Subject: Solar weeding robots for our trial farms

Our field-equipment team builds the machines for a group of trial farms. We need an autonomous, solar-powered robot that finds weeds in row crops and treats them one at a time, so that growers can see what it saves in spray. We want 20 a year.

It must reach any weed in a strip 1.75 m wide while it drives at 0.4 m/s. Crop leaves stand within 0.65 m of the middle and up to 0.2 m tall. Our wheel tracks are 1.9, 1.95, 2.0 or 2.1 m between centres. Expect slopes of 5 degrees, ridges of 40 mm, rain and mud.

A treating tool weighs up to 0.5 kg, and spray is fed at up to 3 bar. The robot must also be able to give weeds a high-voltage pulse, for comparison. Carry at least 25 litres, in containers of no more than 20 kg when full. The equipment is 24 V with 380 W of solar power, and the robot should still work for an hour under heavy cloud.

For the trials it carries a multispectral camera, a radio box and two small cameras 1.9 m above the ground, ahead of the machine. Two camera mounts sit at about 0.75 m and a line laser at about 0.9 m; they go on 40 mm profile with 8 mm slots.

It travels on a trailer bed 2.5 m wide and 2.2 m long, under a cover 1.5 m high; the instruments may come off for that. We load it by hoist and spreader bar, so keep it under 170 kg without liquid. It needs emergency stops to IEC 60204-1 at front and rear.

We aim at 20,000 euros a machine. Our workshop is a welding and machining shop with two fitters, and there is no money for steel moulds.

## Design

**What the field asks**

The parts add up to about 150 kg. With 30 litres aboard that is 180 kg, or 1,770 N. I size the drives for a 5 degree slope on soft soil, the frame for a 50 mm ridge, and the mast for a 100 N pull by hand.

**1. The solar roof sets the frame**

Two 190 W modules of 1,320 x 930 mm give the 380 W. End to end they would be 2.64 m long, too long for the trailer. Side by side, with a gap between them for the folded mast, they fill a deck 2.2 m wide and 1.385 m long. Its underside is at 1,145 mm, so the working gear hangs in the shade above the crop.

The deck is welded from sawn 6063-T6 tube. The side beams take the fore-and-aft moment of the drive legs, so they are 50 x 50 x 4 mm. I estimate 50 MPa at their welds on the 50 mm ridge, against about 65 MPa of proof stress there. A 2 mm wall has 56 % of the section modulus and would see 89 MPa.

**2. Two motors drive and steer**

Four steered wheels would need at least two more drives, which the price does not allow. Two driven front wheels steer by their difference in speed, and two casters trail.

- Force: 1,770 x sin 5° = 154 N, plus an assumed tenth of the weight, 177 N, for soft soil.
- Torque: 331 x 0.208 / 2 = 34 N m a wheel. The gearmotor gives 35 rated and 70 peak.
- Speed: 30 rpm on a 208 mm radius is 0.65 m/s.
- Brake: 0.24 N m x 100 / 0.73 = 33 N m a wheel. The slope needs 16.

The wheel is overhung on two 6005 bearings 42 mm apart. With about 700 N on a wheel, the outer bearing carries 700 x 67 / 42 = 1.1 kN, far below its static rating of about 6.5 kN.

**3. Legs that move with the track**

Each leg is bolted under two cross beams by a folded bracket and a strut. Rows of holes give the four front tracks, and the casters have two of their own. Crush sleeves let the bolts be tightened on thin tube.

**4. Reaching a weed within a second**

The tools may work along 410 mm, so at 0.4 m/s a weed is in reach for 1.0 s. Little mass may move.

- A carriage on a cross rail would carry motors with it. One arm gearmotor weighs 1.4 kg, more than a platform, its head and a tool together.
- One central delta arm would need rods of 875 / sin 41° = 1,334 mm and would have to treat every weed alone.
- Two delta arms at 480 mm either side keep their six motors still, under the deck. Their 760 mm rods reach 760 x sin 41° = 499 mm each way.

The left arm is the right one turned half round, so that their elbows pass each other. The upper arms are 30 x 20 x 1.5 mm aluminium tube and measure 490 mm from shoulder to elbow. The rods are bought carbon tube with polymer ball ends. If one arm held the platform, head, tool and half the rods, its shoulder would need 1.1 x 9.81 x 0.49 + 0.9 = 6.2 N m; the motor is rated at 8.5. At 300 degrees a second an elbow moves at 2.6 m/s. Brakes hold the tools up when power fails.

The left tool adds an electrode and two spring tines. The pulser fires only while a test current flows through the soil between the tines.

**5. Seeing the whole strip, then fitting under the cover**

From 2.17 m one lens of about 44 degrees covers 1.75 m. From the deck it would need over 70 degrees, and leaves would hide weeds. The camera looks 16 degrees forward, which leaves about 3 s before a weed reaches the tools.

A mast this tall must come down for the trailer. A removable one would lose its alignment and its lead each time. This one folds rearward on a low pivot once the stay is unpinned. Friction washers hold it where it is left, and two stop screws bring it back upright.

**6. Liquid that one person can carry**

One 30 litre tank would weigh over 30 kg. Two of about 15 litres weigh some 17 kg each. They slide in from the front onto self-sealing couplings. A groove across the top hooks a half-drawn tank on the front beam, so it cannot drop.

**7. Power, water and stopping**

A 25.6 V, 20 Ah battery holds 512 Wh, about two hours at an assumed 250 W. It hangs behind the drive axle, away from the heat of the electronics.

The electronics box has a welded lid, and its floor is a gasketed hatch. Water cannot stand on the seal, and the units under the lid turn their connections to the fitter.

Either stop button cuts spray and pulser at once and ramps the wheels down. From 0.65 m/s at 0.15 g that takes 0.44 s on the level; the contactors drop at 0.5 s, and downhill the spring brakes finish the stop.

**8. Instruments on their own frame**

The upper rail stands on two posts with four M6 bolts to the deck, so it comes off for transport. The low rail is 40 mm slotted profile across the front legs.

**Making 20 a year**

- Beams, legs, mast and posts: sawn tube, drilled in jigs, then welded or bolted.
- Brackets, trays, cradle and box: 5052-H32, laser cut and folded.
- Shoulder plates, arm hubs and platforms: milled 6061-T6.
- Drive housings and shafts: turned. Bearing-carrier seats are bored after welding, which would pull them out of round.
- Nose and arm tubs: vacuum-formed ASA. Tanks: rotationally moulded HDPE. Neither needs a steel mould.
- Camera hood and probe box: sintered nylon, with no tool at all.
- Wheels, gearmotors, modules, valves and pumps: bought.

**Assembly and service**

1. Weld and coat the deck; fit its inserts, spine cover, lifting eyes and battery cradle.
2. Hang each delta base with its motors, then its tub, platform, arms and rods.
3. Build the drives and casters into their legs on the bench, then bolt the legs on.
4. Hang the electronics box and tank trays.
5. Fit the mast, modules and upper rail.
6. Fit the nose, plug in the leads from below, close the hatch and slide in the battery.
7. Add the low rail and the tanks.

Wheel cables run down inside the legs. A hose and a lead follow one chain of each delta arm in slack loops. A drive draws out of its housing as one cartridge.

**Check against the brief**

- Strip of 1.75 m: met, 2 x (480 + 499) = 1,958 mm. The tools must stay 350 mm apart sideways, so they cannot both work at the middle.
- Treating at 0.4 m/s: the drive speed is met; the arms' cycle is to be tested.
- Finding weeds and driving alone: camera, computer and satellite antenna are provided; the software is still to be written and tested.
- Crop room: met while driving straight. With the casters at their narrower setting the forks reach in to about 695 mm from the middle. A third row of holes, 125 mm further in, would bring them to about 570 mm, among the leaves. Swung sideways in a turn, a caster at the narrower setting reaches in to 800 - 55 - 183 = 562 mm, so turns beside the crop need the wider one, which leaves 697 mm. At the narrowest track the drives reach in to 730 mm from the middle. The raised tines clear about 275 mm at rest. Near the middle of the strip, at the rear of the tool's travel, the arm's upper stop leaves them only 1,130 - 747 - 183 = 200 mm: the elbow's height, less the rod's drop and the tines. That is no room over a 200 mm leaf, so the controller must keep the raised tool forward of there. The electric tool's platform works 160 mm above the soil, so it brushes taller leaves beside it, and longer tines would drag through them. The controller must therefore let it pulse only weeds that stand clear of such leaves, and have the others sprayed from above. Neither rule is in the model yet.
- Tracks: met for the drive wheels. At 2.1 m the casters run just inside the track. Set out to the full 2.1 m, they would have their bolts in the side beams, so a question to the farms: may they roll there, 115 mm inside its centre, and 15 to 65 mm inside at the other tracks?
- Slope: met on firm ground, with 16 of 35 N m. On soft soil the margin is only 1 N m, so that is to be tested.
- Ridges: to be tested, and missed if both drive wheels start from rest against a square 40 mm edge: 700 x 0.123 = 86 N m a wheel, against 70 peak. Unless the farms can tell us that theirs slope gently, the drives need a lower gear, with brakes to match. The side beams' welds stand one ridge by 65 / 50 = 1.3; their fatigue must be worked out before release.
- Tool of 0.5 kg: met for holding.
- Spray at 3 bar and the pulse: provided, to be tested. Only the left tool gives the pulse, so it serves the left half of the strip, and there only weeds clear of tall leaves. The farms must say whether that is enough for their comparison.
- Liquid: met, about 30 litres in tanks of 17 kg.
- 24 V and 380 W: met. An hour under cloud: to be tested.
- Instruments: met, with rails at 1,900 and 742 mm and the laser at about 900. Hung under the upper rail, the two small cameras would sit about 50 mm too low. Flat brackets on the rail hold them in front of it instead, outboard of the radio box, with their lenses at about 1,900 mm.
- Trailer: met, 2.21 m wide at the widest track and 1.91 m long with the upper rail on. Folded height is 1.29 m, but only with the upper rail off; with it on, 2.01 m.
- Mass: met at about 150 kg, to be weighed.
- Hoist: met for a steady lift, with four eyes rated at 230 kg each. If the front pair carries everything, a 25 mm square tube with a 2 mm wall under it would see 885 x 67 / 1,307 = 45 MPa. Beside its welds that is a margin of only 65 / 45 = 1.4, too little for a load that could drop. So the front pair stands on a solid 25 mm square bar of 6061-T6, which keeps over 100 MPa there and sees 885 x 67 / 2,604 = 23 MPa.
- Emergency stops: provided at both ends, to be tested.
- Rain and mud: to be tested. The rod ends run dry and unsealed, and will wear; that test must set when to change them, or show that they need boots.
- Price: not costed; bought parts and shop hours must be added up against the 20,000 euros. Two drive motors, one delta design used twice and sawn tube serve it.
- Workshop: no steel moulds. Two-person assembly is to be tested.

**Braking with full tanks**

The load sits high. With full tanks the casters lift at an estimated 0.25 g, so braking is held to 0.18 g.

design.py (build123d, millimetres) builds the pieces and their assembly, and ends with product, the parts list, where each made piece names the folder of its shop programs. Its other words: bodies: what moves as one, the first standing still; joins: how the copies of a body hold; joints: a tree, each at 0 in the pose drawn; stops: copies that meet at the end of a range; loops: pins that close a linkage; couples: gears, screws, belts and cables; rolls: how it runs on the floor; cables: drawn only; order: each copy with the way it comes from, and how far; show: about six seconds of the product at work; along: threaded on before the wire is fixed; digs: goes into the ground; carries: the load of its use; yearly: how many are made in a year; spec: the ratings, loads, sizes and flows of such a product; drives: what moves each axis; tools: tool points with their payload. Part 1 of 6:

FILE: design.py
"""Solar weeding robot: two driven wheels, two casters, two delta arms, and the rails of a field trial."""
import functools
import math
from collections import namedtuple

from build123d import *


Bore = namedtuple("Bore", "at along d depth kind", defaults=("drill",))  # kind: drill, ream, tap (blind) or tap through
Tube = namedtuple("Tube", "w h wall start end holes mitres", defaults=((), (0, 0)))  # along x; wall 0 is solid bar
Panel = namedtuple("Panel", "face flanges", defaults=((),))  # a flat of a sheet-metal piece
Flange = namedtuple("Flange", "a b angle panel")  # stands on the edge a to b, to its left
Sheet = namedtuple("Sheet", "t radius panel")
Gearmotor = namedtuple("Gearmotor", "d stage gear motor brake encoder body spigot pcd shaft reach key key_at")
Key = namedtuple("Key", "w h length sunk")
Unit = namedtuple("Unit", "w d h taps feet", defaults=((), ()))  # tapped holes in its base, and feet that take a stud and nut

FOOTED = (Align.CENTER, Align.CENTER, Align.MIN)
SIDES = (-1, 1)
UP, DOWN, FRONT, BACK, LEFT, RIGHT = (0, 0, 1), (0, 0, -1), (0, -1, 0), (0, 1, 0), (-1, 0, 0), (1, 0, 0)
PITCH = {3: 0.5, 4: 0.7, 5: 0.8, 6: 1, 8: 1.25, 10: 1.5, 16: 2}
CLEAR = {3: 3.4, 4: 4.5, 5: 5.5, 6: 6.6, 8: 9, 10: 11}
CRUSH = {6: 10, 8: 12}  # sleeves that keep a bolt from crushing its tube
KEY_GRIP = 0.03  # key seats are P9
SHAFT_PLAY = 0.03  # gearhead shafts slip into their seats
DOWEL_PLAY = 0.1  # the delta base, the bearing plates and the bearing carrier slip over their dowels
WEEP, WEEP_UP = 5, 10  # drains of the tubes that rain gets into, and their height over a welded foot
RIVET_HOLE, RIVET_HEAD = {5: 7, 6: 9}, {5: 1, 6: 1.5}  # blind rivet nuts with flat heads
CLINCH = {5: (6.4, 8.7, 2), 6: (8.7, 11, 4)}  # self-clinching nuts: shank, body, height
O_RING, O_GROOVE_D, O_GROOVE_W = (69, 3), 69.2, 4  # ISO 3601, squeezed by a fifth

# Deck: y = 0 is its front face
HALF_WIDTH, DECK_LENGTH = 1100, 1385
DECK_UNDER, BEAM_H, BEAM_WALL = 1145, 50, 2
SIDE_WALL = 4  # the side beams take the drive legs' fore-and-aft moment: 50 MPa at their welds against a 50 mm ridge
DECK_TOP, DECK_MID = DECK_UNDER + BEAM_H, DECK_UNDER + BEAM_H / 2
HUNG, COVER_Z = DECK_UNDER - RIVET_HEAD[6], DECK_TOP + RIVET_HEAD[5]  # what is screwed to the deck lies on its rivet nuts
WIDE, NARROW = 50, 30  # the two beam sections
SIDE_X, SPINE_X = HALF_WIDTH - WIDE / 2, 140
BEAM_WEEP_Y, BEAM_WEEP_OFF = 1060, 17  # side beams and spines drain either way up, with the upper hole under a module
TIE_AHEAD = 95  # a tie beam lies so far ahead of each axle beam
FRONT_STEPS, REAR_STEPS = (-25, 0, 25, 75), (-135, 0)  # bolt holes for tracks of 1900, 1950, 2000 and 2100 in front, and 1600 and 1870 behind
CROSS_TIE, CROSS_TIE_Y = 25, (345, 795, 385)  # under the stay's foot, the folded mast and the front lifting eyes
GUSSET_L, GUSSET_T = 300, 3  # strips that close front axle beam and tie beam into one torsion box over each drive leg
MODULE_W, MODULE_L, MODULE_H, MODULE_RIM = 930, 1320, 35, 12
MODULE_IN, MODULE_FRONT = 142, 12
MODULE_OUT, GLASS = MODULE_IN + MODULE_W, DECK_TOP + MODULE_H - 1.5
JUNCTION_Y = 360
OUTER_CLAMPS, INNER_CLAMPS, CLAMP_BOLT = (285, 1140), (420, 1140), 14
CLAMP_W, CLAMP_HEEL, CLAMP_FOOT = 40, 2, 7  # a clamp rocks on its heel, so that its bolt draws the lip down on a frame of any height
COVER_HALF, COVER_SCREW_X = 119, 90
ANTENNA_Y, REAR_STOP_Y = 1253, 1405
EYE_X, EYE_POST_D, EYE_SEAT = 48, 25, DECK_TOP + MODULE_H  # four lifting eyes, clear of the folded mast and its stay
WHEEL_LEAD_Z, WHEEL_CLIPS, ANTENNA_LEAD_Z, ANTENNA_CLIPS = 1160, (280, 460, 640), 1174, (480, 760, 1080)
DELTA_LEAD, DELTA_LEAD_X, DELTA_LEAD_Z = 9, 217, DECK_TOP + 6

# Legs and wheels
LEG, LEG_X, LEG_Y = 60, 862, 215
REAR_LEG, REAR_X, REAR_Y = 35, 935, 1305
BRACKET_H, BRACKET_T, BRACKET_R, BRACKET_REACH = 380, 4, 4, 112
BRACKET_BOLT = 23  # from the leg's outer face to the deck bolts
FLAT_W, BACKING_T, NUT_BAR_T = 30, 10, 12  # flat bars that spread the pull of the leg bolts
LEG_BOLTS = (40, 362)  # below the deck
LEG_CABLE, PLUG_HOLE = 90, 20  # below the deck; the hole passes the 15 mm plug on the wheel motor's lead
LEG_WEEP = 35  # above the axle, and below the rim of the housing's cable port
STRUT_LEAN, STRUT_DROP, STRUT_W, STRUT_BOLT = 24, 340, 34, 22
STRUT_OUT = STRUT_DROP * math.tan(math.radians(STRUT_LEAN))
TYRE_R, TYRE_W, TYRE_OUT, LUGS, LUG_H = 208, 110, 113, 22, 14  # 4.00-8 traction tyre
BEAD_R, RIM_HALF, RIM_PCD, RIM_PILOT, RIM_DISC = 101, 36, 100, 58, 3
CASTER_R, CASTER_W, CASTER_HUB, CASTER_AXLE = 183, 98, 76, 20  # 3.50-8 ribbed tyre
FORK_D, FORK_WALL, FORK_R, FORK_TOP, FORK_RAKE, FORK_STUB = 25, 2.5, 84, 422, 13, 38
FORK_DROP = (FORK_TOP - CASTER_R) / math.cos(math.radians(FORK_RAKE))
TRAIL = FORK_DROP * math.sin(math.radians(FORK_RAKE))
BLOCK_W, BLOCK_D, BLOCK_UP, BLOCK_DOWN = 26, 30, 25, 15
FORK_LEG = FORK_DROP - FORK_R - BLOCK_UP
FORK_HALF = FORK_R + BLOCK_W / 2
AXLE_SPACER = FORK_R - BLOCK_W / 2 - CASTER_HUB / 2
AXLE_WASHER = (8.4, 23, 4)  # DIN 6340: it bridges the axle's bore, and clamps block, spacer and bearings together
SWIVEL_Z, SWIVEL_COLLAR, SWIVEL_UPPER, SWIVEL_SCREWS = 450, 12, 200, (30, 185)

# Wheel drive, along its axis outward from the middle of the leg
HOUSING_D, HOUSING_WALL, HOUSING_IN, HOUSING_OUT = 80, 3, -103, 72
FLANGE_D, FLANGE_PCD, HOUSING_FLANGE, CARRIER_FLANGE = 108, 94, 12, 8  # they lie inside the wheel
GEAR_FACE, INNER_BEARING, OUTER_BEARING, CARRIER_END = 32, 40, 82, 105
CAP_SCREW, CABLE_PORT = -98, -12
CARRIER_RING, CAP_RING = 37, -89  # the O-rings
HUB_START, HUB_FACE, HUB_END, HUB_KEY_AT = 113, 123, 145, 128
HUB_KEY = Key(6, 6, 28, 3.5)  # DIN 6885
WHEEL_DRIVE = Gearmotor(72, 34, 62, 38, 20, 9, 56, 40, 60, 16, 30, Key(5, 5, 25, 3), 16)
DRUM_D, DRUM_W, DRUM_AT, DRUM_SCREWS = 120, 46, -78, 30

# Delta arms: the left one is the right one turned half round, so that their elbows pass each other
DELTA_X, DELTA_Y = 480, {-1: 840, 1: 705}
SHOULDER_R, SHOULDER_Z = 75, 1045
UPPER_ARM, ROD, ROD_PAIR, PLATFORM_R = 490, 760, 97, 56
ARM_UP, ARM_DOWN = -10, 85  # below level; the stop pins lie just beyond, before an arm meets the deck
TOOL_AT = {-1: (-516, 830, 460), 1: (432, 770, 474)}
ARM_DRIVE = Gearmotor(52, 30, 50, 60, 22, 12, 48, 32, 40, 12, 42, Key(4, 4, 16, 2.5), 22)
ARM_W, ARM_H, ARM_WALL, ARM_ROOT, ARM_TIP, ARM_SCREWS = 20, 30, 1.5, 40, 22, (55, 80)
TONGUE_W, TONGUE_H = ARM_W - 2 * ARM_WALL - 0.3, ARM_H - 2 * ARM_WALL - 0.3
CHEEK_OUT, MOTOR_PLATE_T, BEARING_PLATE_T, CHEEK_SCREW = 22, 8, 10, 22
STOP_D, STOP_L, STOP_R, STOP_ANGLES = 8, 40, 32, (208.5, 76)  # the stop pins are pressed into the motor plate, and the bearing plate backs their free ends
CHEEK_DOWEL, HUB_CLAMP, HUB_SLIT = 12, -11, 1.5
BASE_R, BASE_T, BASE_BOLT_X, DELTA_BEAM_Y = 165, 5, 70, 130
CHEEK_TOP = DECK_UNDER - BASE_T - SHOULDER_Z
DRIVER_R = 115
TUB_R, TUB_H, TUB_ROUND, TUB_RIM, TUB_T, TUB_DRAFT, TUB_SCREW_X = 240, 145, 45, 263, 2.6, 3, 219
TUB_SLOT_W, TUB_SLOT_IN, TUB_SLOT_END = 28, 44, 47
BALL_R, BALL_HALF, EYE_R, EYE_W, EYE_NECK, ROD_D, ROD_WALL = 8, 12, 11.5, 5.5, 24, 10, 1
BALL_SWING = 45  # the controller keeps every rod within 41 degrees, which reach the middle and the edge of the 2 m strip; the absolute encoders need no homing run
# It also keeps both tools under 480, between y = 540 and 950, and 350 apart in x: there tools and rods stay 30 clear of the drive tyres,
# the swivelling casters and each other at every track, and no rod meets the box, the battery, a hose or a lead
ARM_TIES, ROD_TIES = (290, 380), (200, 280)
PIN_D, PIN_HALF = 10, ROD_PAIR / 2 - BALL_HALF
PLATFORM_T, PLATFORM_DISC, NOZZLE_X, PROBE_Y, PROBE_BOX_SCREW = 8, 44, 22, 24, 26
HEAD_D, HEAD_H, VALVE_H = 88, 56, 52
PROBE_BOX, PROBE_WALL = (92, 76, 100), 2.5
HOLDER_D, HOLDER_L, HOLDER_UP, ELECTRODE_D, ELECTRODE_L = 14, 62, 6, 5, 60
ELECTRODE_IN = 15  # screwed so far into the holder's tip, which leaves the holder's whole length as creepage
ELECTRODE_TOP = ELECTRODE_IN - HOLDER_L - PLATFORM_T
TINE_D, TINE_HOOK, TINE_TAIL, TINE_TIP = 2, 4.5, 8, 110  # two spring tines are the pulser's return, and feel the soil
TINE_BENDS = ((TINE_TAIL, 0, 180, TINE_HOOK), (36, -90, 45, 40), (41, 180, 27, 40))  # straight, turn, bend, radius
TINE_AT, TINE_BED, TINE_SCREW = (54, 29, 26), 1.5, 5  # each hook is clamped in a channel of the nylon box, clear of the platform
PROBE_PLUG_AT, PROBE_PLUG_UP, PROBE_PLUG_OUT, PROBE_PLUG_TURN = (-23, -10), 28, 38, -60  # turned out of the rods' way
PROBE_WORK = 160  # the left platform's working height: tines 23 in the soil, electrode 49 above it

# Nose and tanks
NOSE_T, NOSE_EDGE, NOSE_FRONT, NOSE_SLOPE = 2.85, 10, -160, 32  # the wall is what forming leaves of a 5 mm sheet
NOSE_CREASES, NOSE_UNDER = (1040, 1107), 945
NOSE_CHEEK_X, NOSE_CHEEK = 830, 29  # where the cheeks start, and how far they sweep back
NOSE_END_Z, NOSE_UNDERCUT = 1140, 38
NOSE_RIM_Y, NOSE_TILT = -6, 17  # the trimmed rim leans so far, square to the pull of the forming tool
NOTCH_HALF, NOTCH_DEPTH, NOTCH_ROUND = 158, 54, 120  # the diamond in the middle
CHEEK_DIMPLES = ((878, 1084, 50), (916, 1047, 50), (938, 1108, 40), (968, 1078, 40), (988, 1132, 28), (1013, 1108, 28), (1032, 1153, 18), (1050, 1134, 18))
NOTCH_DIMPLES = ((0, 28, 48), (57, 22, 36), (108, 17, 24))  # x, off the middle line, diameter
DIMPLE_SLOPE, DIMPLE_RIM = 40, 7
NOSE_SCREW_X, NOSE_TOP_SCREW_X, NOSE_TOP_SCREW = (180, 635), (520, 1030), 170
NOSE_MID = sum(NOSE_CREASES) / 2
NOSE_BLOCK = 25
NOSE_SLOT, NOSE_SPACER = (17, 8.5), (8, 3)  # the two inner screws fix the nose; at the others it slides 4.5 each way as it warms and cools
PANEL_UP, PANEL_W, PANEL_H, PANEL_T = 118, 156, 58, 1.5  # up the nose's slope from its crease
STOP_X, KEY_X, RESET_AT, BUTTONS = -45, 5, (-19, -14), ((36, 13), (36, -13), (59, 0))
SHELF_X, SHELF_W, SHELF_D, SHELF_UP, SHELF_SCREW_X, SHELF_SCREW = -732, 324, 140, 106, 120, 22
TANK_X, TANK_W, TANK_FLOOR, TANK_TOP, TANK_BACK, TANK_WALL = 395, 354, 1000, 1142, 222, 3
GRIP_HALF, GRIP_BAR, GRIP_BACK = 90, 26, -100
NECK_Y, NECK_D, NECK_NOTCH, NECK_NOTCH_TOP = -58, 40, 66, 1184
SPOUT_X, SPOUT_UP, OUTLET_Z = -130, 24, 1022
TANK_GROOVES, TRAY_DRAINS = (15, 105), (15, 105, 195)
TANK_PLAY = 4  # on each side: the moulding scatters by 1.8 in width, and grows 2.2 more than its tray in the sun
TRAY_HALF, TRAY_FRONT, TRAY_BACK, TRAY_BOLT = TANK_W / 2 + TANK_PLAY, -72, 230, 195
RECESS_W, RECESS_Y, RECESS_TOP, RECESS_FLARE = 61, 178, 1050, (15, 20)  # the plug lies 22 inside the tank's back, which it is set down on; flare: length, angle
GUIDE_W, GUIDE_H, GUIDE_TAB, GUIDE_Y = 60, 34, 24, RECESS_Y + 10  # the guide centres the recess before the plug meets its socket, which floats in rubber
SOCKET_MOUNT = (22, 16, 26, 2)  # its grommet: hole, bore, outside, wall
CATCH_Y, CATCH_DEPTH, CATCH_RAMP, CATCH_WALL = (124, 200), 12, 30, 80  # a half-drawn tank tips until this groove hooks on the front beam; lifted level, it comes free
PUMP_IN, PUMP_Z, PUMP_SCREW = 125, 1075, 35
LATCH_X, POCKET_Y, POCKET_D, POCKET_DEPTH, LATCH_Y, LATCH_BOSS = 90, 137, 20, 12, 141, (30, 25)  # the latch pin stands 2 off the pocket's rear wall

# Mast
MAST, MAST_Y, MAST_PIVOT, MAST_TOP, MAST_FOLD = 30, 15, 1225, 2175, 92.5
MAST_BASE, MAST_BASE_HALF, MAST_END_T, PIVOT_CHEEK_T = 40, 116, 12, 6
PIVOT_WASHER, PIVOT_SPRINGS, PIVOT_SHOULDER = 1.5, 5, 16  # each stack is squeezed 1.25 and presses with 1150 N: 10 N m of friction against the 7 of the level mast
PIVOT_SHIM = 1  # the foot's room on each side of the welded fork; a shim is picked to fill it, and one under the springs to make the two up to 2
PIVOT_STACK = PIVOT_SHOULDER - PIVOT_WASHER - PIVOT_CHEEK_T - 2 * PIVOT_SHIM
MAST_SCREW_AHEAD, MAST_SCREW_L, MAST_SCREW_TAP, MAST_SCREW_OUT = 12, 50, 16, 2  # the stop screws are run down onto the stops and locked once the stay is pinned
BRACE_HALF, BRACE_H, BRACE_T = 84, 187, 3
STAY_X, STAY_TOP, STAY_FOOT, STAY_W, STAY_T, STAY_WASHER, STAY_LUG_T, COLLAR = 25, 1534, 1212, 20, 8, 1.6, 12, 35
STAY_UPPER_T, STAY_LAP, STAY_SCREWS, STAY_SET = 6, (90, 160), (108, 142), 4  # the stay's two bars are lapped, and set 4 either way to plumb the mast
STAY_LENGTH = math.hypot(CROSS_TIE_Y[0] - MAST_Y, STAY_TOP - STAY_FOOT)
STAY_RISE = math.degrees(math.atan2(STAY_TOP - STAY_FOOT, CROSS_TIE_Y[0] - MAST_Y))
STAY_FOLD, COLLAR_BOLT = 139.6, 1486
MAST_CABLE = 1290
HOOD_R, HOOD_LONG, HOOD_WAIST, HOOD_WALL, HOOD_TILT = 50, 101, 55, 2.5, 16
HOOD_MOUTH, NECK_FOOT, HOOD_NECK, HOOD_BOLTS = (-62, 2152), 2115, 38, (2126, 2146)
HOOD_SCREWS = ((-18, 122), (-33, 28))
HOOD_REAR_SCREW, HOOD_VENT = 2136, (18, 2222)
HOOD_BEAD = (46, 6)  # round the neck's foot: width, height
HOOD_LAP = 2.5  # the left half laps so far under the right one
CAMERA, CAMERA_AT, WINDOW_D, WINDOW_AT = 29, 65, 80, 8  # C-mount camera
CAMERA_SCREWS, CAMERA_PLATE_W, CAMERA_PLATE_T, CAMERA_PLATE_SCREWS = (5, 24), 20, 8, (2159, 2169)  # the plate leads the camera's 3 W into the mast: 15 K over the air
FOAM, FOAM_SQUEEZED = 3, 2

# Electronics box
BOX_HALF, BOX_FRONT, BOX_BACK, BOX_FLOOR, BOX_T, BOX_BOLT = 160, -8, 338, 978, 2, 176
BOX_BOLT_Y = (NARROW / 2, LEG_Y - TIE_AHEAD, LEG_Y)  # the box and the tank trays hang from three beams
BOX_TOP, BOX_LEDGE, BOX_CORNER = HUNG - BOX_T, 14, 15  # the lid is seam welded all round, and the units hang from it with their connections down
BOX_MID, BOX_RIM = (BOX_FRONT + BOX_BACK) / 2, 20  # the whole floor but this rim is the service hatch
HATCH, HATCH_SPANS, HATCH_DRAIN = (2 * BOX_HALF - 4, BOX_BACK - BOX_FRONT - 4, 3), 3, (0, 300, 8)
HATCH_Z = BOX_FLOOR - BOX_T - FOAM_SQUEEZED
UNIT_FOOT, UNIT_NOTCH = 3, 14
COMPUTER, COMPUTER_AT = Unit(130, 100, 45, feet=[(a * 58, b * 43) for a in SIDES for b in SIDES]), (70, 68)
CHARGER, CHARGER_AT = Unit(113, 100, 40, feet=[(a * 50, b * 43) for a in SIDES for b in SIDES]), (78, 174)
DRIVER, DRIVER_AT = Unit(70, 40, 22, ((-15, -12), (-15, 12)), ((10, -14), (10, 14))), ((-69, 272), (-28, 272))
RELAY, RELAY_AT = Unit(44, 70, 52, feet=((0, -29), (0, 29))), (-20, 160)
CONTACTOR, CONTACTOR_Y = Unit(44, 60, 52, feet=((-15, -23), (15, 23))), 45
FUSES, FUSES_Y = Unit(50, 110, 32, feet=((-18, -48), (18, 48))), 165
WALL_ROWS = (1090, 1015)  # on the left wall: the battery bus above, the drive bus below
BOARD, BOARD_AT, BOARD_HOLES, BOARD_LIFT = (140, 80, 1.6), (65, 270), (65, 35), 10
BOARD_PLUGS = {"supply": (-52, -30), "key": (-36, -30), "stop": (-18, -30), "coil": (14, -30), "lamps": (33, -30), "computer": (50, -30), "drivers": (62, 0),
               "right pump": (-45, 30), "right head": (-31, 30), "left head": (28, 30), "left pump": (45, 30)}
ENTRY_Z, ENTRY_X, ENTRY_PITCH, ENTRY_WAYS, ENTRY_CUT, LID_ENTRY = 1080, 90, 14, 6, (92, 22), (-48, 68)
GLAND_X, GLAND_Z, TOW_SOCKET = (-128, -98), 1112, (-14, 1060)

# Battery: it hangs in the shade between the delta tubs, away from the box's heat and well behind the drive axle
BATTERY, BATTERY_Y, BATTERY_Z, STRAP_BOLT = (150, 180, 130), 690, 985, 108
STRAP_PAD, STRAP_PAD_SQUEEZED, SIDE_PAD, STRAP_PLAY = 10, 7, 5, 3.5  # foam takes up the scatter of the battery's case
CRADLE_HALF, CRADLE_LONG, CRADLE_BOLT, CRADLE_BOLT_Y = 136, 120, 152, 90
ISOLATOR, ISOLATOR_AT = Unit(80, 56, 50, ((-25, 0), (25, 0))), (-88, 1040)
SOLAR_LEAD_Y = 554  # where the modules' leads pass under the spines to the isolator

# Trial frame
POST, POST_X, POST_Y, POST_BOLTS, FOOT_T = 25, MODULE_OUT + CLAMP_BOLT, 20, (55, 100), 20
RAIL_Y, RAIL_Z, SLEEVE_H, SLEEVE_IN, RAIL_HALF, RAIL_W, RAIL_H = -280, 1900, 50, 470, 700, 20, 45
KNEE, BAND_HALF = 225, 30
RAIL_HOLES, RAIL_CAMERAS, CAMERA_AHEAD = (495, 545, 595, 625), (680, 790), 34  # the small cameras hang so far ahead of the rail's middle
PROFILE, SLOT_LIP, LOW_RAIL_HALF, LOW_RAIL_Z = 40, 4.3, 970, 742
LOW_RAIL_Y = LEG_Y - LEG / 2 - PROFILE / 2
UPRIGHT_X, UPRIGHT_ENDS, UPRIGHT_SCREWS, LASER_X = -382, (-59, 188), (152, 176), -58
CORNER_L, CORNER_H, CORNER_T = 36, 38, 3  # a cast bracket on each side of the upright
CAMERA_ARM_X, BIPOD_X = -788, (-140, 58)
TIE_X, INLINE_X, INLINE_Y, INLINE_L, INLINE_H = (-246, -54), -930, 40, 110, 24


def sin(degrees):
    return math.sin(math.radians(degrees))


def cos(degrees):
    return math.cos(math.radians(degrees))


def tan(degrees):
    return math.tan(math.radians(degrees))


def polar(r, degrees):
    return r * cos(degrees), r * sin(degrees)


def spot(where, *point):
    """A point of a local frame, in the frame round it."""
    return tuple((where * Pos(*point)).position)


def way(where, *direction):
    return tuple((where * Pos(*direction)).position - where.position)


def facing(point, direction):
    return Plane(point, z_dir=direction).location


def on_slope(x, up, out=0):
    """A frame on the nose's upper slope: y up the slope from the crease, z out of the skin."""
    return Pos(x, NOSE_FRONT, NOSE_CREASES[1]) * Rot(NOSE_SLOPE, 0, 0) * Pos(0, up, out)


NOSE_FRAME = Pos(0, NOSE_RIM_Y, NOSE_CREASES[1] + (NOSE_RIM_Y - NOSE_FRONT) * tan(NOSE_SLOPE)) * Rot(90 + NOSE_TILT, 0, 0)
EGG = Pos(0, HOOD_MOUTH[0], HOOD_MOUTH[1] - NECK_FOOT) * Rot(-HOOD_TILT, 0, 0)  # the camera's axis, from the foot of the hood


# Features that the pieces share; each works on the builder that is open

def drill(holes):
    for d, depth, kind in dict.fromkeys(hole[2:] for hole in holes):
        with Locations(*[facing(hole.at, hole.along) * Pos(0, 0, -0.5) for hole in holes if hole[2:] == (d, depth, kind)]):
            Cylinder(d / 2, depth + 0.5, align=FOOTED, mode=Mode.SUBTRACT)
            if kind == "tap":
                Cylinder(tap_drill(d) / 2, depth + 0.5 + 2 * PITCH[d], align=FOOTED, mode=Mode.SUBTRACT)
            if kind == "ream":
                with Locations((0, 0, depth + 0.5)):
                    Cone(d / 2, 0, 0.3 * d, align=FOOTED, mode=Mode.SUBTRACT)  # the drill's point


def tap_drill(d):
    return round(d - PITCH[d] + 0.01, 1)


def block(x0, x1, y0, y1, z0, z1, mode=Mode.ADD):
    with Locations(((x0 + x1) / 2, (y0 + y1) / 2, (z0 + z1) / 2)):
        Box(abs(x1 - x0), abs(y1 - y0), abs(z1 - z0), mode=mode)


def disc(d, z0, z1, at=(0, 0), mode=Mode.ADD):
    with Locations((*at, (z0 + z1) / 2)):
        Cylinder(d / 2, abs(z1 - z0), mode=mode)


def bar(d, a, b, mode=Mode.ADD):
    reach = Vector(b) - Vector(a)
    with Locations(facing(a, reach)):
        Cylinder(d / 2, reach.length, align=FOOTED, mode=mode)


def outline(corners, holes=(), windows=()):
    """A flat face: corners (x, y) or (x, y, radius), less round holes (x, y, d) and other faces."""
    if sum(a[0] * b[1] - b[0] * a[1] for a, b in zip(corners, [*corners[1:], corners[0]])) < 0:
        corners = corners[::-1]
    with BuildSketch() as sketch:
        Polygon(*[c[:2] for c in corners], align=None)
        for x, y, radius in (c for c in corners if len(c) == 3):
            fillet(sketch.vertices().sort_by_distance((x, y, 0))[0], radius)
        for x, y, d in holes:
            with Locations((x, y)):
                Circle(d / 2, mode=Mode.SUBTRACT)
        for window in windows:
            add(window, mode=Mode.SUBTRACT)
    return sketch.face()


def oblong(x0, x1, y0, y1, radius):
    return [(x0, y0, radius), (x1, y0, radius), (x1, y1, radius), (x0, y1, radius)]


def lip(width, height, holes=(), windows=(), flanges=(), radius=3):
    """A rectangular flange, its x from the middle of the edge that it stands on."""
    corner = () if flanges else (radius,)
    return Panel(outline([(-width / 2, 0), (width / 2, 0), (width / 2, height, *corner), (-width / 2, height, *corner)], holes, windows), flanges)


def spin(outside, inside=(), mode=Mode.ADD):
    """Revolves about z the section between two lists of (diameter, z)."""
    back = inside[::-1] or [(0, outside[-1][1]), (0, outside[0][1])]
    revolve(Plane.XZ * outline([(d / 2, *rest) for d, *rest in [*outside, *back]]), Axis.Z, mode=mode)


def groove(d, z0, z1):
    spin([(d + 10, z0), (d + 10, z1)], [(d, z0), (d, z1)], Mode.SUBTRACT)


def ring_groove(z):
    return O_GROOVE_D, z - O_GROOVE_W / 2, z + O_GROOVE_W / 2


def saw(tube):
    with Locations(((tube.start + tube.end) / 2, 0, 0)):
        Box(tube.end - tube.start + 4 * tube.w, tube.w, tube.h)
        if tube.wall:
            Box(tube.end - tube.start + 4 * tube.w, tube.w - 2 * tube.wall, tube.h - 2 * tube.wall, mode=Mode.SUBTRACT)
    for x, mitre, keep in zip((tube.start, tube.end), tube.mitres, (Keep.TOP, Keep.BOTTOM)):
        split(bisect_by=Plane((x, 0, 0), z_dir=(1, -tan(mitre), 0)), keep=keep)


def flange_root(flange):
    (ax, ay), (bx, by) = flange.a, flange.b
    return Pos((ax + bx) / 2, (ay + by) / 2) * Rot(0, 0, math.degrees(math.atan2(by - ay, bx - ax)))


def fold(sheet, panel=None, where=Location()):
    """Extrudes a panel, then bends up each of its flanges in turn."""
    panel = panel or sheet.panel
    extrude(where * panel.face, sheet.t, dir=way(where, *UP))
    for flange in panel.flanges:
        root, half = where * flange_root(flange), math.dist(flange.a, flange.b) / 2
        centre = sheet.t + sheet.radius if flange.angle > 0 else -sheet.radius
        edge = root * Rot(90, 0, 0) * outline([(-half, 0), (half, 0), (half, sheet.t), (-half, sheet.t)])
        revolve(edge, Axis(spot(root, 0, 0, centre), way(root, math.copysign(1, flange.angle), 0, 0)), abs(flange.angle))
        fold(sheet, flange.panel, root * Pos(0, 0, centre) * Rot(flange.angle, 0, 0) * Pos(0, 0, -centre))


def keyseat(key, shaft, z):
    with BuildSketch(Plane.YZ.offset(shaft / 2 - key.sunk)) as seat:
        with Locations((0, z)):
            SlotOverall(key.length, key.w - KEY_GRIP, rotation=90)
    extrude(seat.sketch, key.h, mode=Mode.SUBTRACT)


def keyway_top(key, shaft):
    return shaft / 2 - key.sunk + key.h + 0.3


def hexagon(flats, z0, z1, mode=Mode.ADD):
    extrude(Pos(0, 0, z0) * outline([polar(flats / 2 / cos(30), 60 * k) for k in range(6)]), z1 - z0, mode=mode)


def down_through(x, y, d, h=BEAM_H):
    return Bore((x, y, h / 2), DOWN, d, h + 1)


def across(x, d, w):
    return Bore((x, w / 2, 0), FRONT, d, w + 1)


def sleeved(*holes):
    """For each bolt a clearance hole, opened out for its crush sleeve in the first wall."""
    return [bore for hole in holes for bore in (hole._replace(d=CLEAR[hole.d]), hole._replace(d=CRUSH[hole.d] + 0.5, depth=5))]


def for_rivet_nut(x, d, side=-1, y=0):
    """A hole in a beam's underside, or with side 1 in its top."""
    return Bore((x, y, side * BEAM_H / 2), (0, 0, -side), RIVET_HOLE[d], 5)


# Deck frame: aluminium tube, TIG welded in a jig

def leg_bolt_places(x, leg, strut, steps):
    places = [x + leg / 2 + BRACKET_BOLT] + [x - leg / 2 - STRUT_OUT - STRUT_BOLT] * strut
    return [s * (p + step) for s in SIDES for p in places for step in steps]


TRACK_HOLES = {y - ahead: leg_bolt_places(x, leg, not ahead, steps) for x, y, leg, steps in ((LEG_X, LEG_Y, LEG, FRONT_STEPS), (REAR_X, REAR_Y, REAR_LEG, REAR_STEPS)) for ahead in (0, TIE_AHEAD)}


def leg_holes(y):
    return sleeved(*[down_through(x, 0, 8) for x in TRACK_HOLES[y]])


INSIDE = HALF_WIDTH - WIDE
HANGER_HOLES = [for_rivet_nut(s * x, 6) for s in SIDES for x in (BOX_BOLT, TANK_X - TRAY_BOLT, TANK_X + TRAY_BOLT)]
COVER_HOLES = [for_rivet_nut(s * COVER_SCREW_X, 5, 1) for s in SIDES]
TUB_HANGERS = [for_rivet_nut(DELTA_X + s * TUB_SCREW_X, 5) for s in SIDES]
CRADLE_HANGERS = {s: [for_rivet_nut(BATTERY_Y + k * CRADLE_BOLT_Y, 6, s, CRADLE_BOLT - SPINE_X) for k in SIDES] for s in SIDES}  # the right spine is the left one turned over
FRONT_BEAM = Tube(NARROW, BEAM_H, BEAM_WALL, 6 - HALF_WIDTH, HALF_WIDTH - 6, HANGER_HOLES)  # the nose covers its ends
REAR_BEAM = Tube(NARROW, BEAM_H, BEAM_WALL, 3 - HALF_WIDTH, HALF_WIDTH - 3, COVER_HOLES)
SIDE_BEAM = Tube(WIDE, BEAM_H, SIDE_WALL, NARROW, DECK_LENGTH - NARROW,
                 sleeved(*[down_through(y, POST_X - SIDE_X, 6) for y in POST_BOLTS + OUTER_CLAMPS]) + [down_through(BEAM_WEEP_Y, -BEAM_WEEP_OFF, WEEP)])
FRONT_AXLE_BEAM = Tube(WIDE, BEAM_H, BEAM_WALL, -INSIDE, INSIDE, leg_holes(LEG_Y) + HANGER_HOLES + COVER_HOLES)
FRONT_TIE_BEAM = Tube(WIDE, BEAM_H, BEAM_WALL, -INSIDE, INSIDE, leg_holes(LEG_Y - TIE_AHEAD) + HANGER_HOLES)
REAR_AXLE_BEAM = Tube(WIDE, BEAM_H, BEAM_WALL, -INSIDE, INSIDE, leg_holes(REAR_Y))
REAR_TIE_BEAM = Tube(NARROW, BEAM_H, BEAM_WALL, -INSIDE, INSIDE, leg_holes(REAR_Y - TIE_AHEAD))
SPINE = Tube(WIDE, BEAM_H, BEAM_WALL, LEG_Y + WIDE / 2, REAR_Y - TIE_AHEAD - NARROW / 2,
             sleeved(*[down_through(y, MODULE_IN - CLAMP_BOLT - SPINE_X, 6) for y in INNER_CLAMPS]) + CRADLE_HANGERS[-1] + CRADLE_HANGERS[1]
             + [down_through(BEAM_WEEP_Y, BEAM_WEEP_OFF, WEEP)])
DELTA_BEAM = Tube(NARROW, BEAM_H, BEAM_WALL, SPINE_X + WIDE / 2, INSIDE,
                  sleeved(*[down_through(DELTA_X + s * BASE_BOLT_X, 0, 8) for s in SIDES]) + TUB_HANGERS)
SPINE_TIE = Tube(CROSS_TIE, CROSS_TIE, 2, WIDE / 2 - SPINE_X, SPINE_X - WIDE / 2, [Bore((0, 0, -CROSS_TIE / 2), UP, 4, 5)])  # vented
LIFTING_BAR = SPINE_TIE._replace(wall=0, holes=())  # solid under the front lifting eyes: 23 MPa if they carry everything
DECK_GUSSET = Tube(TIE_AHEAD - WIDE, GUSSET_T, 0, INSIDE - GUSSET_L, INSIDE)
MAST_STOP = Tube(8, MAST_PIVOT - MAST_BASE / 2 - MAST_SCREW_OUT - DECK_TOP, 0, -5, 5)  # the upright mast's stop screws stand on two of these


def make_front_beam():
    with BuildPart() as beam:
        saw(FRONT_BEAM)
        drill(FRONT_BEAM.holes)
    return beam.part


def make_rear_beam():
    with BuildPart() as beam:
        saw(REAR_BEAM)
        drill(REAR_BEAM.holes)
    return beam.part


def make_side_beam():
    with BuildPart() as beam:
        saw(SIDE_BEAM)
        drill(SIDE_BEAM.holes)
    return beam.part


def make_front_axle_beam():
    with BuildPart() as beam:
        saw(FRONT_AXLE_BEAM)
        drill(FRONT_AXLE_BEAM.holes)
    return beam.part


def make_front_tie_beam():
    with BuildPart() as beam:
        saw(FRONT_TIE_BEAM)
        drill(FRONT_TIE_BEAM.holes)
    return beam.part


def make_rear_axle_beam():
    with BuildPart() as beam:
        saw(REAR_AXLE_BEAM)
        drill(REAR_AXLE_BEAM.holes)
    return beam.part


def make_rear_tie_beam():
    with BuildPart() as beam:
        saw(REAR_TIE_BEAM)
        drill(REAR_TIE_BEAM.holes)
    return beam.part


def make_spine():
    with BuildPart() as spine:
        saw(SPINE)
        drill(SPINE.holes)
    return spine.part


def make_delta_beam():
    with BuildPart() as beam:
        saw(DELTA_BEAM)
        drill(DELTA_BEAM.holes)
    return beam.part


def make_spine_tie():
    with BuildPart() as tie:
        saw(SPINE_TIE)
        drill(SPINE_TIE.holes)
    return tie.part


def make_lifting_bar():
    with BuildPart() as piece:
        saw(LIFTING_BAR)
    return piece.part


def make_deck_gusset():
    with BuildPart() as gusset:
        saw(DECK_GUSSET)
    return gusset.part


def make_mast_stop():
    with BuildPart() as stop:
        saw(MAST_STOP)
    return stop.part


EYE_POSTS = {"Front eye post": (CROSS_TIE_Y[2], EYE_SEAT - DECK_UNDER - CROSS_TIE), "Rear eye post": (REAR_Y - TIE_AHEAD, EYE_SEAT - DECK_TOP)}  # y, height
EYE_TAPS = [Bore((0, 0, 0), DOWN, 10, 22, "tap")]


def eye_post(name):
    with BuildPart() as post:
        disc(EYE_POST_D, -EYE_POSTS[name][1], 0)
        drill(EYE_TAPS)
    return post.part


def make_front_eye_post():
    return eye_post("Front eye post")


def make_rear_eye_post():
    return eye_post("Rear eye post")


# The nose lug stands against the front beam with x up and y forward; x = 0 is the middle of its sloping top
LUG_TOP = NOSE_CREASES[1] + (-NOSE_BLOCK / 2 - NOSE_FRONT) * tan(NOSE_SLOPE) - NOSE_T / cos(NOSE_SLOPE)
LUG_FRAME = Plane((0, -NOSE_BLOCK / 2, LUG_TOP), x_dir=UP, z_dir=RIGHT).location
LUG_SCREW = LUG_FRAME.inverse() * on_slope(0, NOSE_TOP_SCREW, -NOSE_T)
NOSE_LUG = Tube(NOSE_BLOCK, NOSE_BLOCK, 0, -36, 0, [Bore(spot(LUG_SCREW, 0, 0, 0), way(LUG_SCREW, *DOWN), 5, 12, "tap")], (0, -NOSE_SLOPE))


def make_nose_lug():
    with BuildPart() as lug:
        saw(NOSE_LUG)
        drill(NOSE_LUG.holes)
    return lug.part


PIVOT_CHEEK_HOLES = [Bore((0, 0, PIVOT_CHEEK_T), DOWN, 10.2, PIVOT_CHEEK_T + 1)]


def make_pivot_cheek():
    with BuildPart() as cheek:
        with BuildSketch():
            Circle(NARROW / 2)
            Rectangle(NARROW, MAST_PIVOT - DECK_TOP, align=(Align.CENTER, Align.MAX))
        extrude(amount=PIVOT_CHEEK_T)
        drill(PIVOT_CHEEK_HOLES)
    return cheek.part


STAY_STOP = Bore(spot(Rot(0, 0, -STAY_RISE), -36, -STAY_W / 2 - 4, STAY_LUG_T), DOWN, 8, STAY_LUG_T + 1, "tap through")  # the unpinned stay leans on this screw
STAY_LUG_TAPS = [STAY_STOP, Bore((0, 0, STAY_LUG_T), DOWN, 6, STAY_LUG_T + 1, "tap through")]


def make_stay_lug():
    half, foot, (y, z, _) = CROSS_TIE / 2, DECK_UNDER + CROSS_TIE - STAY_FOOT, STAY_STOP.at
    with BuildPart() as lug:
        extrude(outline([(-half, foot), (half, foot), (half, z + 11, 12), (y - 19, z + 11, 10)]), STAY_LUG_T)
        drill(STAY_LUG_TAPS)
    return lug.part


COVER_SCREWS = [(s * COVER_SCREW_X, y) for s in SIDES for y in (LEG_Y, DECK_LENGTH - NARROW / 2)]


def make_spine_cover():
    (front_eyes, _), (rear_eyes, _) = EYE_POSTS.values()
    both = lambda half: half + [(-x, y, r) for x, y, r in half[::-1]]
    bay = [(49, front_eyes - 30, 8), (EYE_X + 16, front_eyes - 14, 8), (EYE_X + 16, front_eyes + 14, 8), (49, front_eyes + 30, 8)]
    opening = [(49, 262, 15), *bay, (49, 860, 30), (62, 900, 30), (62, 1108, 40)]  # the folded mast and its hood lie in it
    edge = [(COVER_HALF, LEG_Y - 20, 6), (COVER_HALF, DECK_LENGTH, 10), (30, REAR_STOP_Y + 24, 20)]
    holes = [(*at, CLEAR[5]) for at in COVER_SCREWS] + [(0, ANTENNA_Y, 16.5), (0, REAR_STOP_Y, 22.3)] + [(s * EYE_X, rear_eyes, EYE_POST_D + 8) for s in SIDES]
    with BuildPart() as cover:
        extrude(outline(both(edge), holes, [outline(both(opening))]), 2)
    return cover.part


# The end clamp's extruded section, y from the module's edge toward its middle
CLAMP_SECTION = [(-22.5, 0), (-20.5, 0), (-20.5, CLAMP_HEEL), (-0.5, CLAMP_HEEL), (-0.5, MODULE_H), (10, MODULE_H), (10, MODULE_H + 4), (-4.5, MODULE_H + 4), (-4.5, CLAMP_FOOT), (-22.5, CLAMP_FOOT)]
CLAMP_HOLES = [Bore((0, -CLAMP_BOLT, CLAMP_FOOT), DOWN, CLEAR[6], CLAMP_FOOT)]


def make_module_clamp():
    with BuildPart() as clamp:
        extrude(Plane.YZ * outline(CLAMP_SECTION), CLAMP_W / 2, both=True)
        drill(CLAMP_HOLES)
    return clamp.part


# Legs

def bracket_sheet(leg, side):
    """The cheek lies on the leg's outer face with y up from the deck's underside; side 1 has x to the rear."""
    bend = BRACKET_T + BRACKET_R
    top, foot, rear, front = -bend, -BRACKET_H, leg / 2, -leg / 2 - 1
    flip = lambda points: [(side * x, *rest) for x, *rest in points]
    edge = lambda a, b: flip([a, b])[::side]
    window = outline(flip([(front, -45, 5), (26 - BRACKET_REACH, -45, 5), (front, -285, 2)]))
    shoulder, heel = (-BRACKET_REACH, top - 10), (rear, top - 10)
    cheek = outline(flip([(front, foot), (rear, foot), (rear, top), (-BRACKET_REACH, top), shoulder]), [(0, -z, CLEAR[8]) for z in LEG_BOLTS], [window])
    middle = (rear - BRACKET_REACH) / 2
    seat = lip(rear + BRACKET_REACH, 32, flip([(x - middle, BRACKET_BOLT - bend, CLEAR[8]) for x in (0, -TIE_AHEAD)]), radius=6)
    return Sheet(BRACKET_T, BRACKET_R, Panel(cheek, [
        Flange(*edge((-BRACKET_REACH, top), (rear, top)), 90, seat),
        Flange(*edge(heel, (rear, foot)), -90, lip(heel[1] - foot, 14)),
        Flange(*edge((front, foot), shoulder), -90, lip(math.dist((front, foot), shoulder), leg))]))


def left_front_bracket_sheet():
    return bracket_sheet(LEG, -1)


def right_front_bracket_sheet():
    return bracket_sheet(LEG, 1)


def left_rear_bracket_sheet():
    return bracket_sheet(REAR_LEG, -1)


def right_rear_bracket_sheet():
    return bracket_sheet(REAR_LEG, 1)


def make_right_front_bracket():
    with BuildPart() as bracket:
        fold(right_front_bracket_sheet())
    return bracket.part


def make_right_rear_bracket():
    with BuildPart() as bracket:
        fold(right_rear_bracket_sheet())
    return bracket.part


def make_left_front_bracket():
    with BuildPart() as bracket:
        mirror(make_right_front_bracket(), Plane.YZ)
    return bracket.part


def make_left_rear_bracket():
    with BuildPart() as bracket:
        mirror(make_right_rear_bracket(), Plane.YZ)
    return bracket.part


def leg_strut_sheet():
    """A channel from the leg's inner face up to the axle beam, along y from where its back meets the leg."""
    half, low, high = STRUT_W / 2, 4 * tan(STRUT_LEAN / 2), 4 * tan(45 - STRUT_LEAN / 2)
    end = STRUT_DROP / cos(STRUT_LEAN) - high
    tab = lambda back: lip(STRUT_W, STRUT_BOLT + 16 - back, [(0, STRUT_BOLT - back, CLEAR[8])], radius=6)
    a, b = low + 6, end - 14
    web = outline([(-half, low), (half, low), (half, end), (-half, end)])
    return Sheet(2, 2, Panel(web, [
        Flange((-half, a), (-half, b), 90, lip(b - a, 24)), Flange((half, b), (half, a), 90, lip(b - a, 24)),
        Flange((half, low), (-half, low), STRUT_LEAN, tab(low)), Flange((-half, end), (half, end), 90 - STRUT_LEAN, tab(high))]))


def make_leg_strut():
    with BuildPart() as strut:
        fold(leg_strut_sheet())
    return strut.part


# Flat bars under the brackets and struts, and over the beams
BACKING_BAR = Tube(FLAT_W, BACKING_T, 0, -TIE_AHEAD - 15, 15, [down_through(x, 0, CLEAR[8], BACKING_T) for x in (0, -TIE_AHEAD)])
NUT_BAR = Tube(FLAT_W, NUT_BAR_T, 0, -TIE_AHEAD - WIDE / 2, 12, [Bore((x, 0, NUT_BAR_T / 2), DOWN, 8, NUT_BAR_T + 1, "tap through") for x in (0, -TIE_AHEAD)])
STRUT_PAD = Tube(FLAT_W, BACKING_T, 0, 3 - STRUT_BOLT, 16, [down_through(0, 0, CLEAR[8], BACKING_T)])


def make_backing_bar():
    with BuildPart() as bar:
        saw(BACKING_BAR)
        drill(BACKING_BAR.holes)
    return bar.part


def make_nut_bar():
    with BuildPart() as bar:
        saw(NUT_BAR)
        drill(NUT_BAR.holes)
    return bar.part


def make_strut_pad():
    with BuildPart() as pad:
        saw(STRUT_PAD)
        drill(STRUT_PAD.holes)
    return pad.part


# A leg's x runs up from the ground, its z outward
FRONT_LEG = Tube(LEG, LEG, 2.5, TYRE_R + 25, DECK_UNDER,
                 sleeved(*[down_through(DECK_UNDER - z, 0, 8, LEG) for z in LEG_BOLTS], across(LOW_RAIL_Z, 6, LEG))
                 + [Bore((DECK_UNDER - LEG_CABLE, 0, -LEG / 2), UP, PLUG_HOLE, 6)] + [Bore((TYRE_R + LEG_WEEP, s * LEG / 2, 0), (0, -s, 0), 5, 4) for s in SIDES])
CASTER_LEG = Tube(REAR_LEG, REAR_LEG, 2, SWIVEL_Z + SWIVEL_COLLAR, DECK_UNDER,
                  sleeved(*[down_through(DECK_UNDER - z, 0, 8, REAR_LEG) for z in LEG_BOLTS])
                  + [Bore((SWIVEL_Z + z, *polar(-REAR_LEG / 2, a)), (0, *polar(1, a)), CLEAR[5], 4) for z in SWIVEL_SCREWS for a in (0, 90)])


def make_front_leg():
    with BuildPart() as leg:
        saw(FRONT_LEG)
        disc(HOUSING_D, -LEG, LEG, (TYRE_R, 0), Mode.SUBTRACT)  # coped to the drive housing
        drill(FRONT_LEG.holes)
    return leg.part


def make_caster_leg():
    with BuildPart() as leg:
        saw(CASTER_LEG)
        drill(CASTER_LEG.holes)
    return leg.part


# Wheel drive: x up, z outward along the axle

def radial(degrees, z, d, depth, kind="drill", outside=HOUSING_D):
    return Bore((*polar(outside / 2, degrees), z), (*polar(-1, degrees), 0), d, depth, kind)


HOUSING_BORE = HOUSING_D - 2 * HOUSING_WALL  # H7 under the carrier, bored after welding
SPIGOT_D, MOUTH_D, FLANGE_BACK, FLANGE_FRONT = HOUSING_BORE - 0.04, HOUSING_BORE + 2, HOUSING_OUT - HOUSING_FLANGE, HOUSING_OUT + CARRIER_FLANGE
FLANGE_ANGLES, CAP_ANGLES, GEAR_ANGLES = range(30, 360, 60), (120, 240), (45, 135, 225, 315)
HOUSING_OUTSIDE = [(HOUSING_D - 1, HOUSING_IN), (HOUSING_D, HOUSING_IN + 0.5), (HOUSING_D, FLANGE_BACK - 2), (HOUSING_D + 4, FLANGE_BACK),
                   (FLANGE_D - 1, FLANGE_BACK), (FLANGE_D, FLANGE_BACK + 0.5), (FLANGE_D, HOUSING_OUT)]
# Both mouths are wider than an O-ring, which passes the cap's screw holes untouched and meets a cone of 18 degrees
HOUSING_INSIDE = [(MOUTH_D, HOUSING_IN), (MOUTH_D, CAP_SCREW + 3), (HOUSING_BORE, CAP_SCREW + 6), (HOUSING_BORE, HOUSING_OUT - 3), (MOUTH_D, HOUSING_OUT)]
HOUSING_DRAIN = radial(180, CABLE_PORT, 8, 6)
HOUSING_HOLES = [radial(a, CAP_SCREW, CLEAR[4], 6) for a in CAP_ANGLES] + [radial(0, CABLE_PORT, PLUG_HOLE, 6), HOUSING_DRAIN]


def flange_holes(z, t, d, kind, play=0):
    """Six for screws, and one for the dowel."""
    return [Bore((*polar(FLANGE_PCD / 2, a), z), DOWN, d, t, kind) for a in FLANGE_ANGLES] + [Bore((FLANGE_PCD / 2, 0, z), DOWN, 6 + play, t, "ream")]


HOUSING_TAPS = flange_holes(HOUSING_OUT, HOUSING_FLANGE, 6, "tap through")


def make_drive_housing():
    with BuildPart() as housing:
        spin(HOUSING_OUTSIDE, HOUSING_INSIDE)
        drill(HOUSING_HOLES + HOUSING_TAPS)
    return housing.part


# Seats for two 6005 bearings, a DIN 472 circlip and a 30 x 47 seal
CARRIER_OUTSIDE = [(SPIGOT_D - 2, GEAR_FACE), (SPIGOT_D, GEAR_FACE + 1), (SPIGOT_D, HOUSING_OUT), (FLANGE_D, HOUSING_OUT), (FLANGE_D, FLANGE_FRONT - 0.5), (FLANGE_D - 1, FLANGE_FRONT),
                   (HOUSING_BORE, FLANGE_FRONT), (HOUSING_BORE, CARRIER_END - 1), (HOUSING_BORE - 2, CARRIER_END)]
CARRIER_INSIDE = [(41, GEAR_FACE), (40, GEAR_FACE + 0.5), (40, INNER_BEARING), (47, INNER_BEARING), (47, CARRIER_END - 1), (48, CARRIER_END)]
CARRIER_GROOVE = (49.5, OUTER_BEARING + 12, OUTER_BEARING + 13.85)

CARRIER_HOLES = ([Bore((*polar(WHEEL_DRIVE.pcd / 2, a), z), along, CLEAR[5], (CARRIER_END - GEAR_FACE) / 2 + 1) for z, along in ((CARRIER_END, DOWN), (GEAR_FACE, UP)) for a in GEAR_ANGLES]
                 + flange_holes(FLANGE_FRONT, CARRIER_FLANGE + 1, CLEAR[6], "drill", DOWEL_PLAY))


def make_bearing_carrier():
    with BuildPart() as carrier:
        spin(CARRIER_OUTSIDE, CARRIER_INSIDE)
        disc(*CARRIER_GROOVE, mode=Mode.SUBTRACT)
        groove(*ring_groove(CARRIER_RING))
        drill(CARRIER_HOLES)
    return carrier.part


BEARING_GAP = OUTER_BEARING - INNER_BEARING - 12
SPACER_OUTSIDE = [(46, 0), (46.8, 0.4), (46.8, BEARING_GAP - 0.4), (46, BEARING_GAP)]
SPACER_INSIDE = [(41, 0), (41, BEARING_GAP)]


def make_bearing_spacer():
    with BuildPart() as spacer:
        spin(SPACER_OUTSIDE, SPACER_INSIDE)
    return spacer.part


SHAFT_START, SHAFT_END = GEAR_FACE + 4, HUB_END - 1
SHAFT_OUTSIDE = [(24, SHAFT_START), (25.01, SHAFT_START + 1), (25.01, OUTER_BEARING + 12), (30, OUTER_BEARING + 12), (30, HUB_START - 3.5), (27.5, HUB_START),  # the seal goes on over this cone, ISO 6194
                 (19.98, HUB_START), (19.98, SHAFT_END - 0.8), (18.4, SHAFT_END)]
SHAFT_GROOVE = (23.9, INNER_BEARING - 1.3, INNER_BEARING)  # DIN 471
SHAFT_TAPS = [Bore((0, 0, SHAFT_END), DOWN, 8, 18, "tap")]
SHAFT_SOCKET, SHAFT_KEYWAY = 34, 25


def make_wheel_shaft():
    key = WHEEL_DRIVE.key
    with BuildPart() as shaft:
        spin(SHAFT_OUTSIDE)
        groove(*SHAFT_GROOVE)
        drill(SHAFT_TAPS)
        disc(WHEEL_DRIVE.shaft, SHAFT_START, SHAFT_START + SHAFT_SOCKET, mode=Mode.SUBTRACT)
        block(0, keyway_top(key, WHEEL_DRIVE.shaft), -key.w / 2, key.w / 2, SHAFT_START, SHAFT_START + SHAFT_KEYWAY, Mode.SUBTRACT)
        keyseat(HUB_KEY, 20, HUB_KEY_AT)
    return shaft.part


HUB_OUTSIDE = [(122, HUB_START), (124, HUB_START + 1), (124, HUB_FACE - 1), (122, HUB_FACE), (RIM_PILOT - 0.2, HUB_FACE), (RIM_PILOT - 0.2, HUB_END - 3), (RIM_PILOT - 6.2, HUB_END)]
HUB_INSIDE = [(21.6, HUB_START), (20, HUB_START + 0.8), (20, HUB_END - 0.5), (21, HUB_END)]
HUB_HOLES = [Bore((*polar(RIM_PCD / 2, a), HUB_FACE), DOWN, 10, HUB_FACE - HUB_START + 1, "tap through") for a in GEAR_ANGLES]


def make_wheel_hub():
    with BuildPart() as hub:
        spin(HUB_OUTSIDE, HUB_INSIDE)
        block(0, keyway_top(HUB_KEY, 20), -HUB_KEY.w / 2, HUB_KEY.w / 2, HUB_START, HUB_END, Mode.SUBTRACT)
        drill(HUB_HOLES)
    return hub.part


CAP_PILOT, CAP_NOSE = MOUTH_D - 0.1, HOUSING_BORE - 0.2
CAP_OUTSIDE = [(HOUSING_D - 3, HOUSING_IN - 4), (HOUSING_D, HOUSING_IN - 2.5), (HOUSING_D, HOUSING_IN), (CAP_PILOT, HOUSING_IN), (CAP_PILOT, CAP_SCREW + 2.9), (CAP_NOSE, CAP_SCREW + 4),
               (CAP_NOSE, HOUSING_IN + 17.5), (CAP_NOSE - 1, HOUSING_IN + 18)]
CAP_INSIDE = [(46, HOUSING_IN), (46, HOUSING_IN + 13), (58, HOUSING_IN + 13), (58, HOUSING_IN + 18)]
CAP_HOLES = [radial(a, CAP_SCREW, 4, 9.5, "tap", CAP_PILOT) for a in CAP_ANGLES]


def make_housing_cap():
    with BuildPart() as cap:
        spin(CAP_OUTSIDE)
        spin(CAP_INSIDE, mode=Mode.SUBTRACT)
        groove(*ring_groove(CAP_RING))
        drill(CAP_HOLES)
    return cap.part


DRUM_OUTSIDE = [(DRUM_D - 18, 0), (DRUM_D - 14, 2), (DRUM_D - 14, 10), (DRUM_D - 2, 10), (DRUM_D, 11), (DRUM_D, DRUM_W - 2), (DRUM_D - 4, DRUM_W)]
DRUM_INSIDE = [(HOUSING_D + 2.8, 0), (HOUSING_D + 0.8, 1), (HOUSING_D + 0.8, DRUM_W - 1), (HOUSING_D + 2.8, DRUM_W)]
DRUM_HOLES = [radial(a, DRUM_SCREWS, 8, 21, "tap through", DRUM_D) for a in (90, 180)] + [radial(0, DRUM_SCREWS, 5, 12, "tap", DRUM_D)]


def make_trial_drum():
    with BuildPart() as drum:
        spin(DRUM_OUTSIDE, DRUM_INSIDE)
        drill(DRUM_HOLES)
    return drum.part


# Casters

# Seats, fit M7, for a 6804 below and a 6803 above. Four screws draw two of the shank's flats into a corner of the leg
SLEEVE_D, SLEEVE_TOP = 38, SWIVEL_UPPER + 5
SLEEVE_SEATED = REAR_LEG / 2 - CASTER_LEG.wall
SLEEVE_FLATS = {0: SLEEVE_SEATED, 90: SLEEVE_SEATED, 180: SLEEVE_SEATED - 0.5, 270: SLEEVE_SEATED - 0.5}  # direction, and distance from the axis
SLEEVE_INSIDE = [(32.6, 0), (31.99, 0.5), (31.99, 7), (28.4, 7), (28.4, 8), (21, 8),
                 (21, SWIVEL_UPPER - 1), (23.4, SWIVEL_UPPER - 1), (23.4, SWIVEL_UPPER), (25.99, SWIVEL_UPPER), (25.99, SLEEVE_TOP - 0.5), (26.6, SLEEVE_TOP)]
SLEEVE_HOLES = [radial(a, z, 5, 5.5, "tap through", 2 * SLEEVE_SEATED) for z in SWIVEL_SCREWS for a in (0, 90)]


def make_swivel_sleeve():
    with BuildPart() as sleeve:
        spin([(SLEEVE_D, 0), (SLEEVE_D, SLEEVE_TOP)], SLEEVE_INSIDE)
        for angle, flat in SLEEVE_FLATS.items():
            with Locations(Rot(0, 0, angle)):
                block(flat, SLEEVE_D, -SLEEVE_D, SLEEVE_D, SWIVEL_COLLAR, SLEEVE_TOP, Mode.SUBTRACT)
        drill(SLEEVE_HOLES)
    return sleeve.part


SPINDLE_SEAT = FORK_TOP + FORK_D / 2 - SWIVEL_Z
SPINDLE_OUTSIDE = [(13.9, -70), (15.9, -69), (15.9, SPINDLE_SEAT), (24, SPINDLE_SEAT), (24, -0.5), (23, 0), (20.01, 0), (20.01, 8), (19.9, 9),
                   (19.9, SWIVEL_UPPER - 12), (16.97, SWIVEL_UPPER - 4), (16.97, SLEEVE_TOP + 3), (16, SLEEVE_TOP + 4)]
SPINDLE_GROOVE = (16.2, SLEEVE_TOP, SLEEVE_TOP + 1.1)  # DIN 471


def make_swivel_spindle():
    with BuildPart() as spindle:
        spin(SPINDLE_OUTSIDE)
        groove(*SPINDLE_GROOVE)
    return spindle.part


FORK_HOLES = [Bore((0, FORK_D / 2 * sin(FORK_RAKE), FORK_D / 2 * cos(FORK_RAKE)), (0, -sin(FORK_RAKE), -cos(FORK_RAKE)), 16, FORK_D + 2),
              Bore((-FORK_R, FORK_D / 2, WEEP_UP - FORK_R - FORK_LEG), FRONT, WEEP, 2 * FORK_WALL)]  # drains the open half fork, and vents the hoop for welding


def fork(whole):
    """Bent tube in the xz plane, its crown at the origin."""
    with BuildPart() as hoop:
        with BuildLine(Plane.XZ):
            Line((-FORK_R, -FORK_R - FORK_LEG), (-FORK_R, -FORK_R))
            CenterArc((0, -FORK_R), FORK_R, 180, -180 if whole else -90)
            Line((FORK_R, -FORK_R), (FORK_R, -FORK_R - FORK_LEG)) if whole else Line((0, 0), (FORK_STUB, 0))
        with BuildSketch(Plane((-FORK_R, 0, -FORK_R - FORK_LEG))):
            Circle(FORK_D / 2)
            Circle(FORK_D / 2 - FORK_WALL, mode=Mode.SUBTRACT)
        sweep()
        drill(FORK_HOLES)
    return hoop.part


def make_hoop_fork():
    return fork(True)


def make_half_fork():
    return fork(False)


AXLE_BLOCK = Tube(BLOCK_D, BLOCK_W, 0, -BLOCK_DOWN, BLOCK_UP, [down_through(0, 0, CASTER_AXLE + 0.2, BLOCK_W)])


def make_axle_block():
    with BuildPart() as piece:
        saw(AXLE_BLOCK)
        drill(AXLE_BLOCK.holes)
    return piece.part


LONG_AXLE, SHORT_AXLE, AXLE_D = 2 * FORK_HALF - 1, FORK_HALF + CASTER_HUB / 2 - 1, CASTER_AXLE - 0.05


def axle_holes(length):
    return [Bore((0, 0, 0), UP, 8, 18, "tap"), Bore((0, 0, length), DOWN, 8, 18, "tap")]


def make_long_axle():
    with BuildPart() as axle:
        disc(AXLE_D, 0, LONG_AXLE)
        drill(axle_holes(LONG_AXLE))
    return axle.part


def make_short_axle():
    with BuildPart() as axle:
        disc(AXLE_D, 0, SHORT_AXLE)
        drill(axle_holes(SHORT_AXLE))
    return axle.part
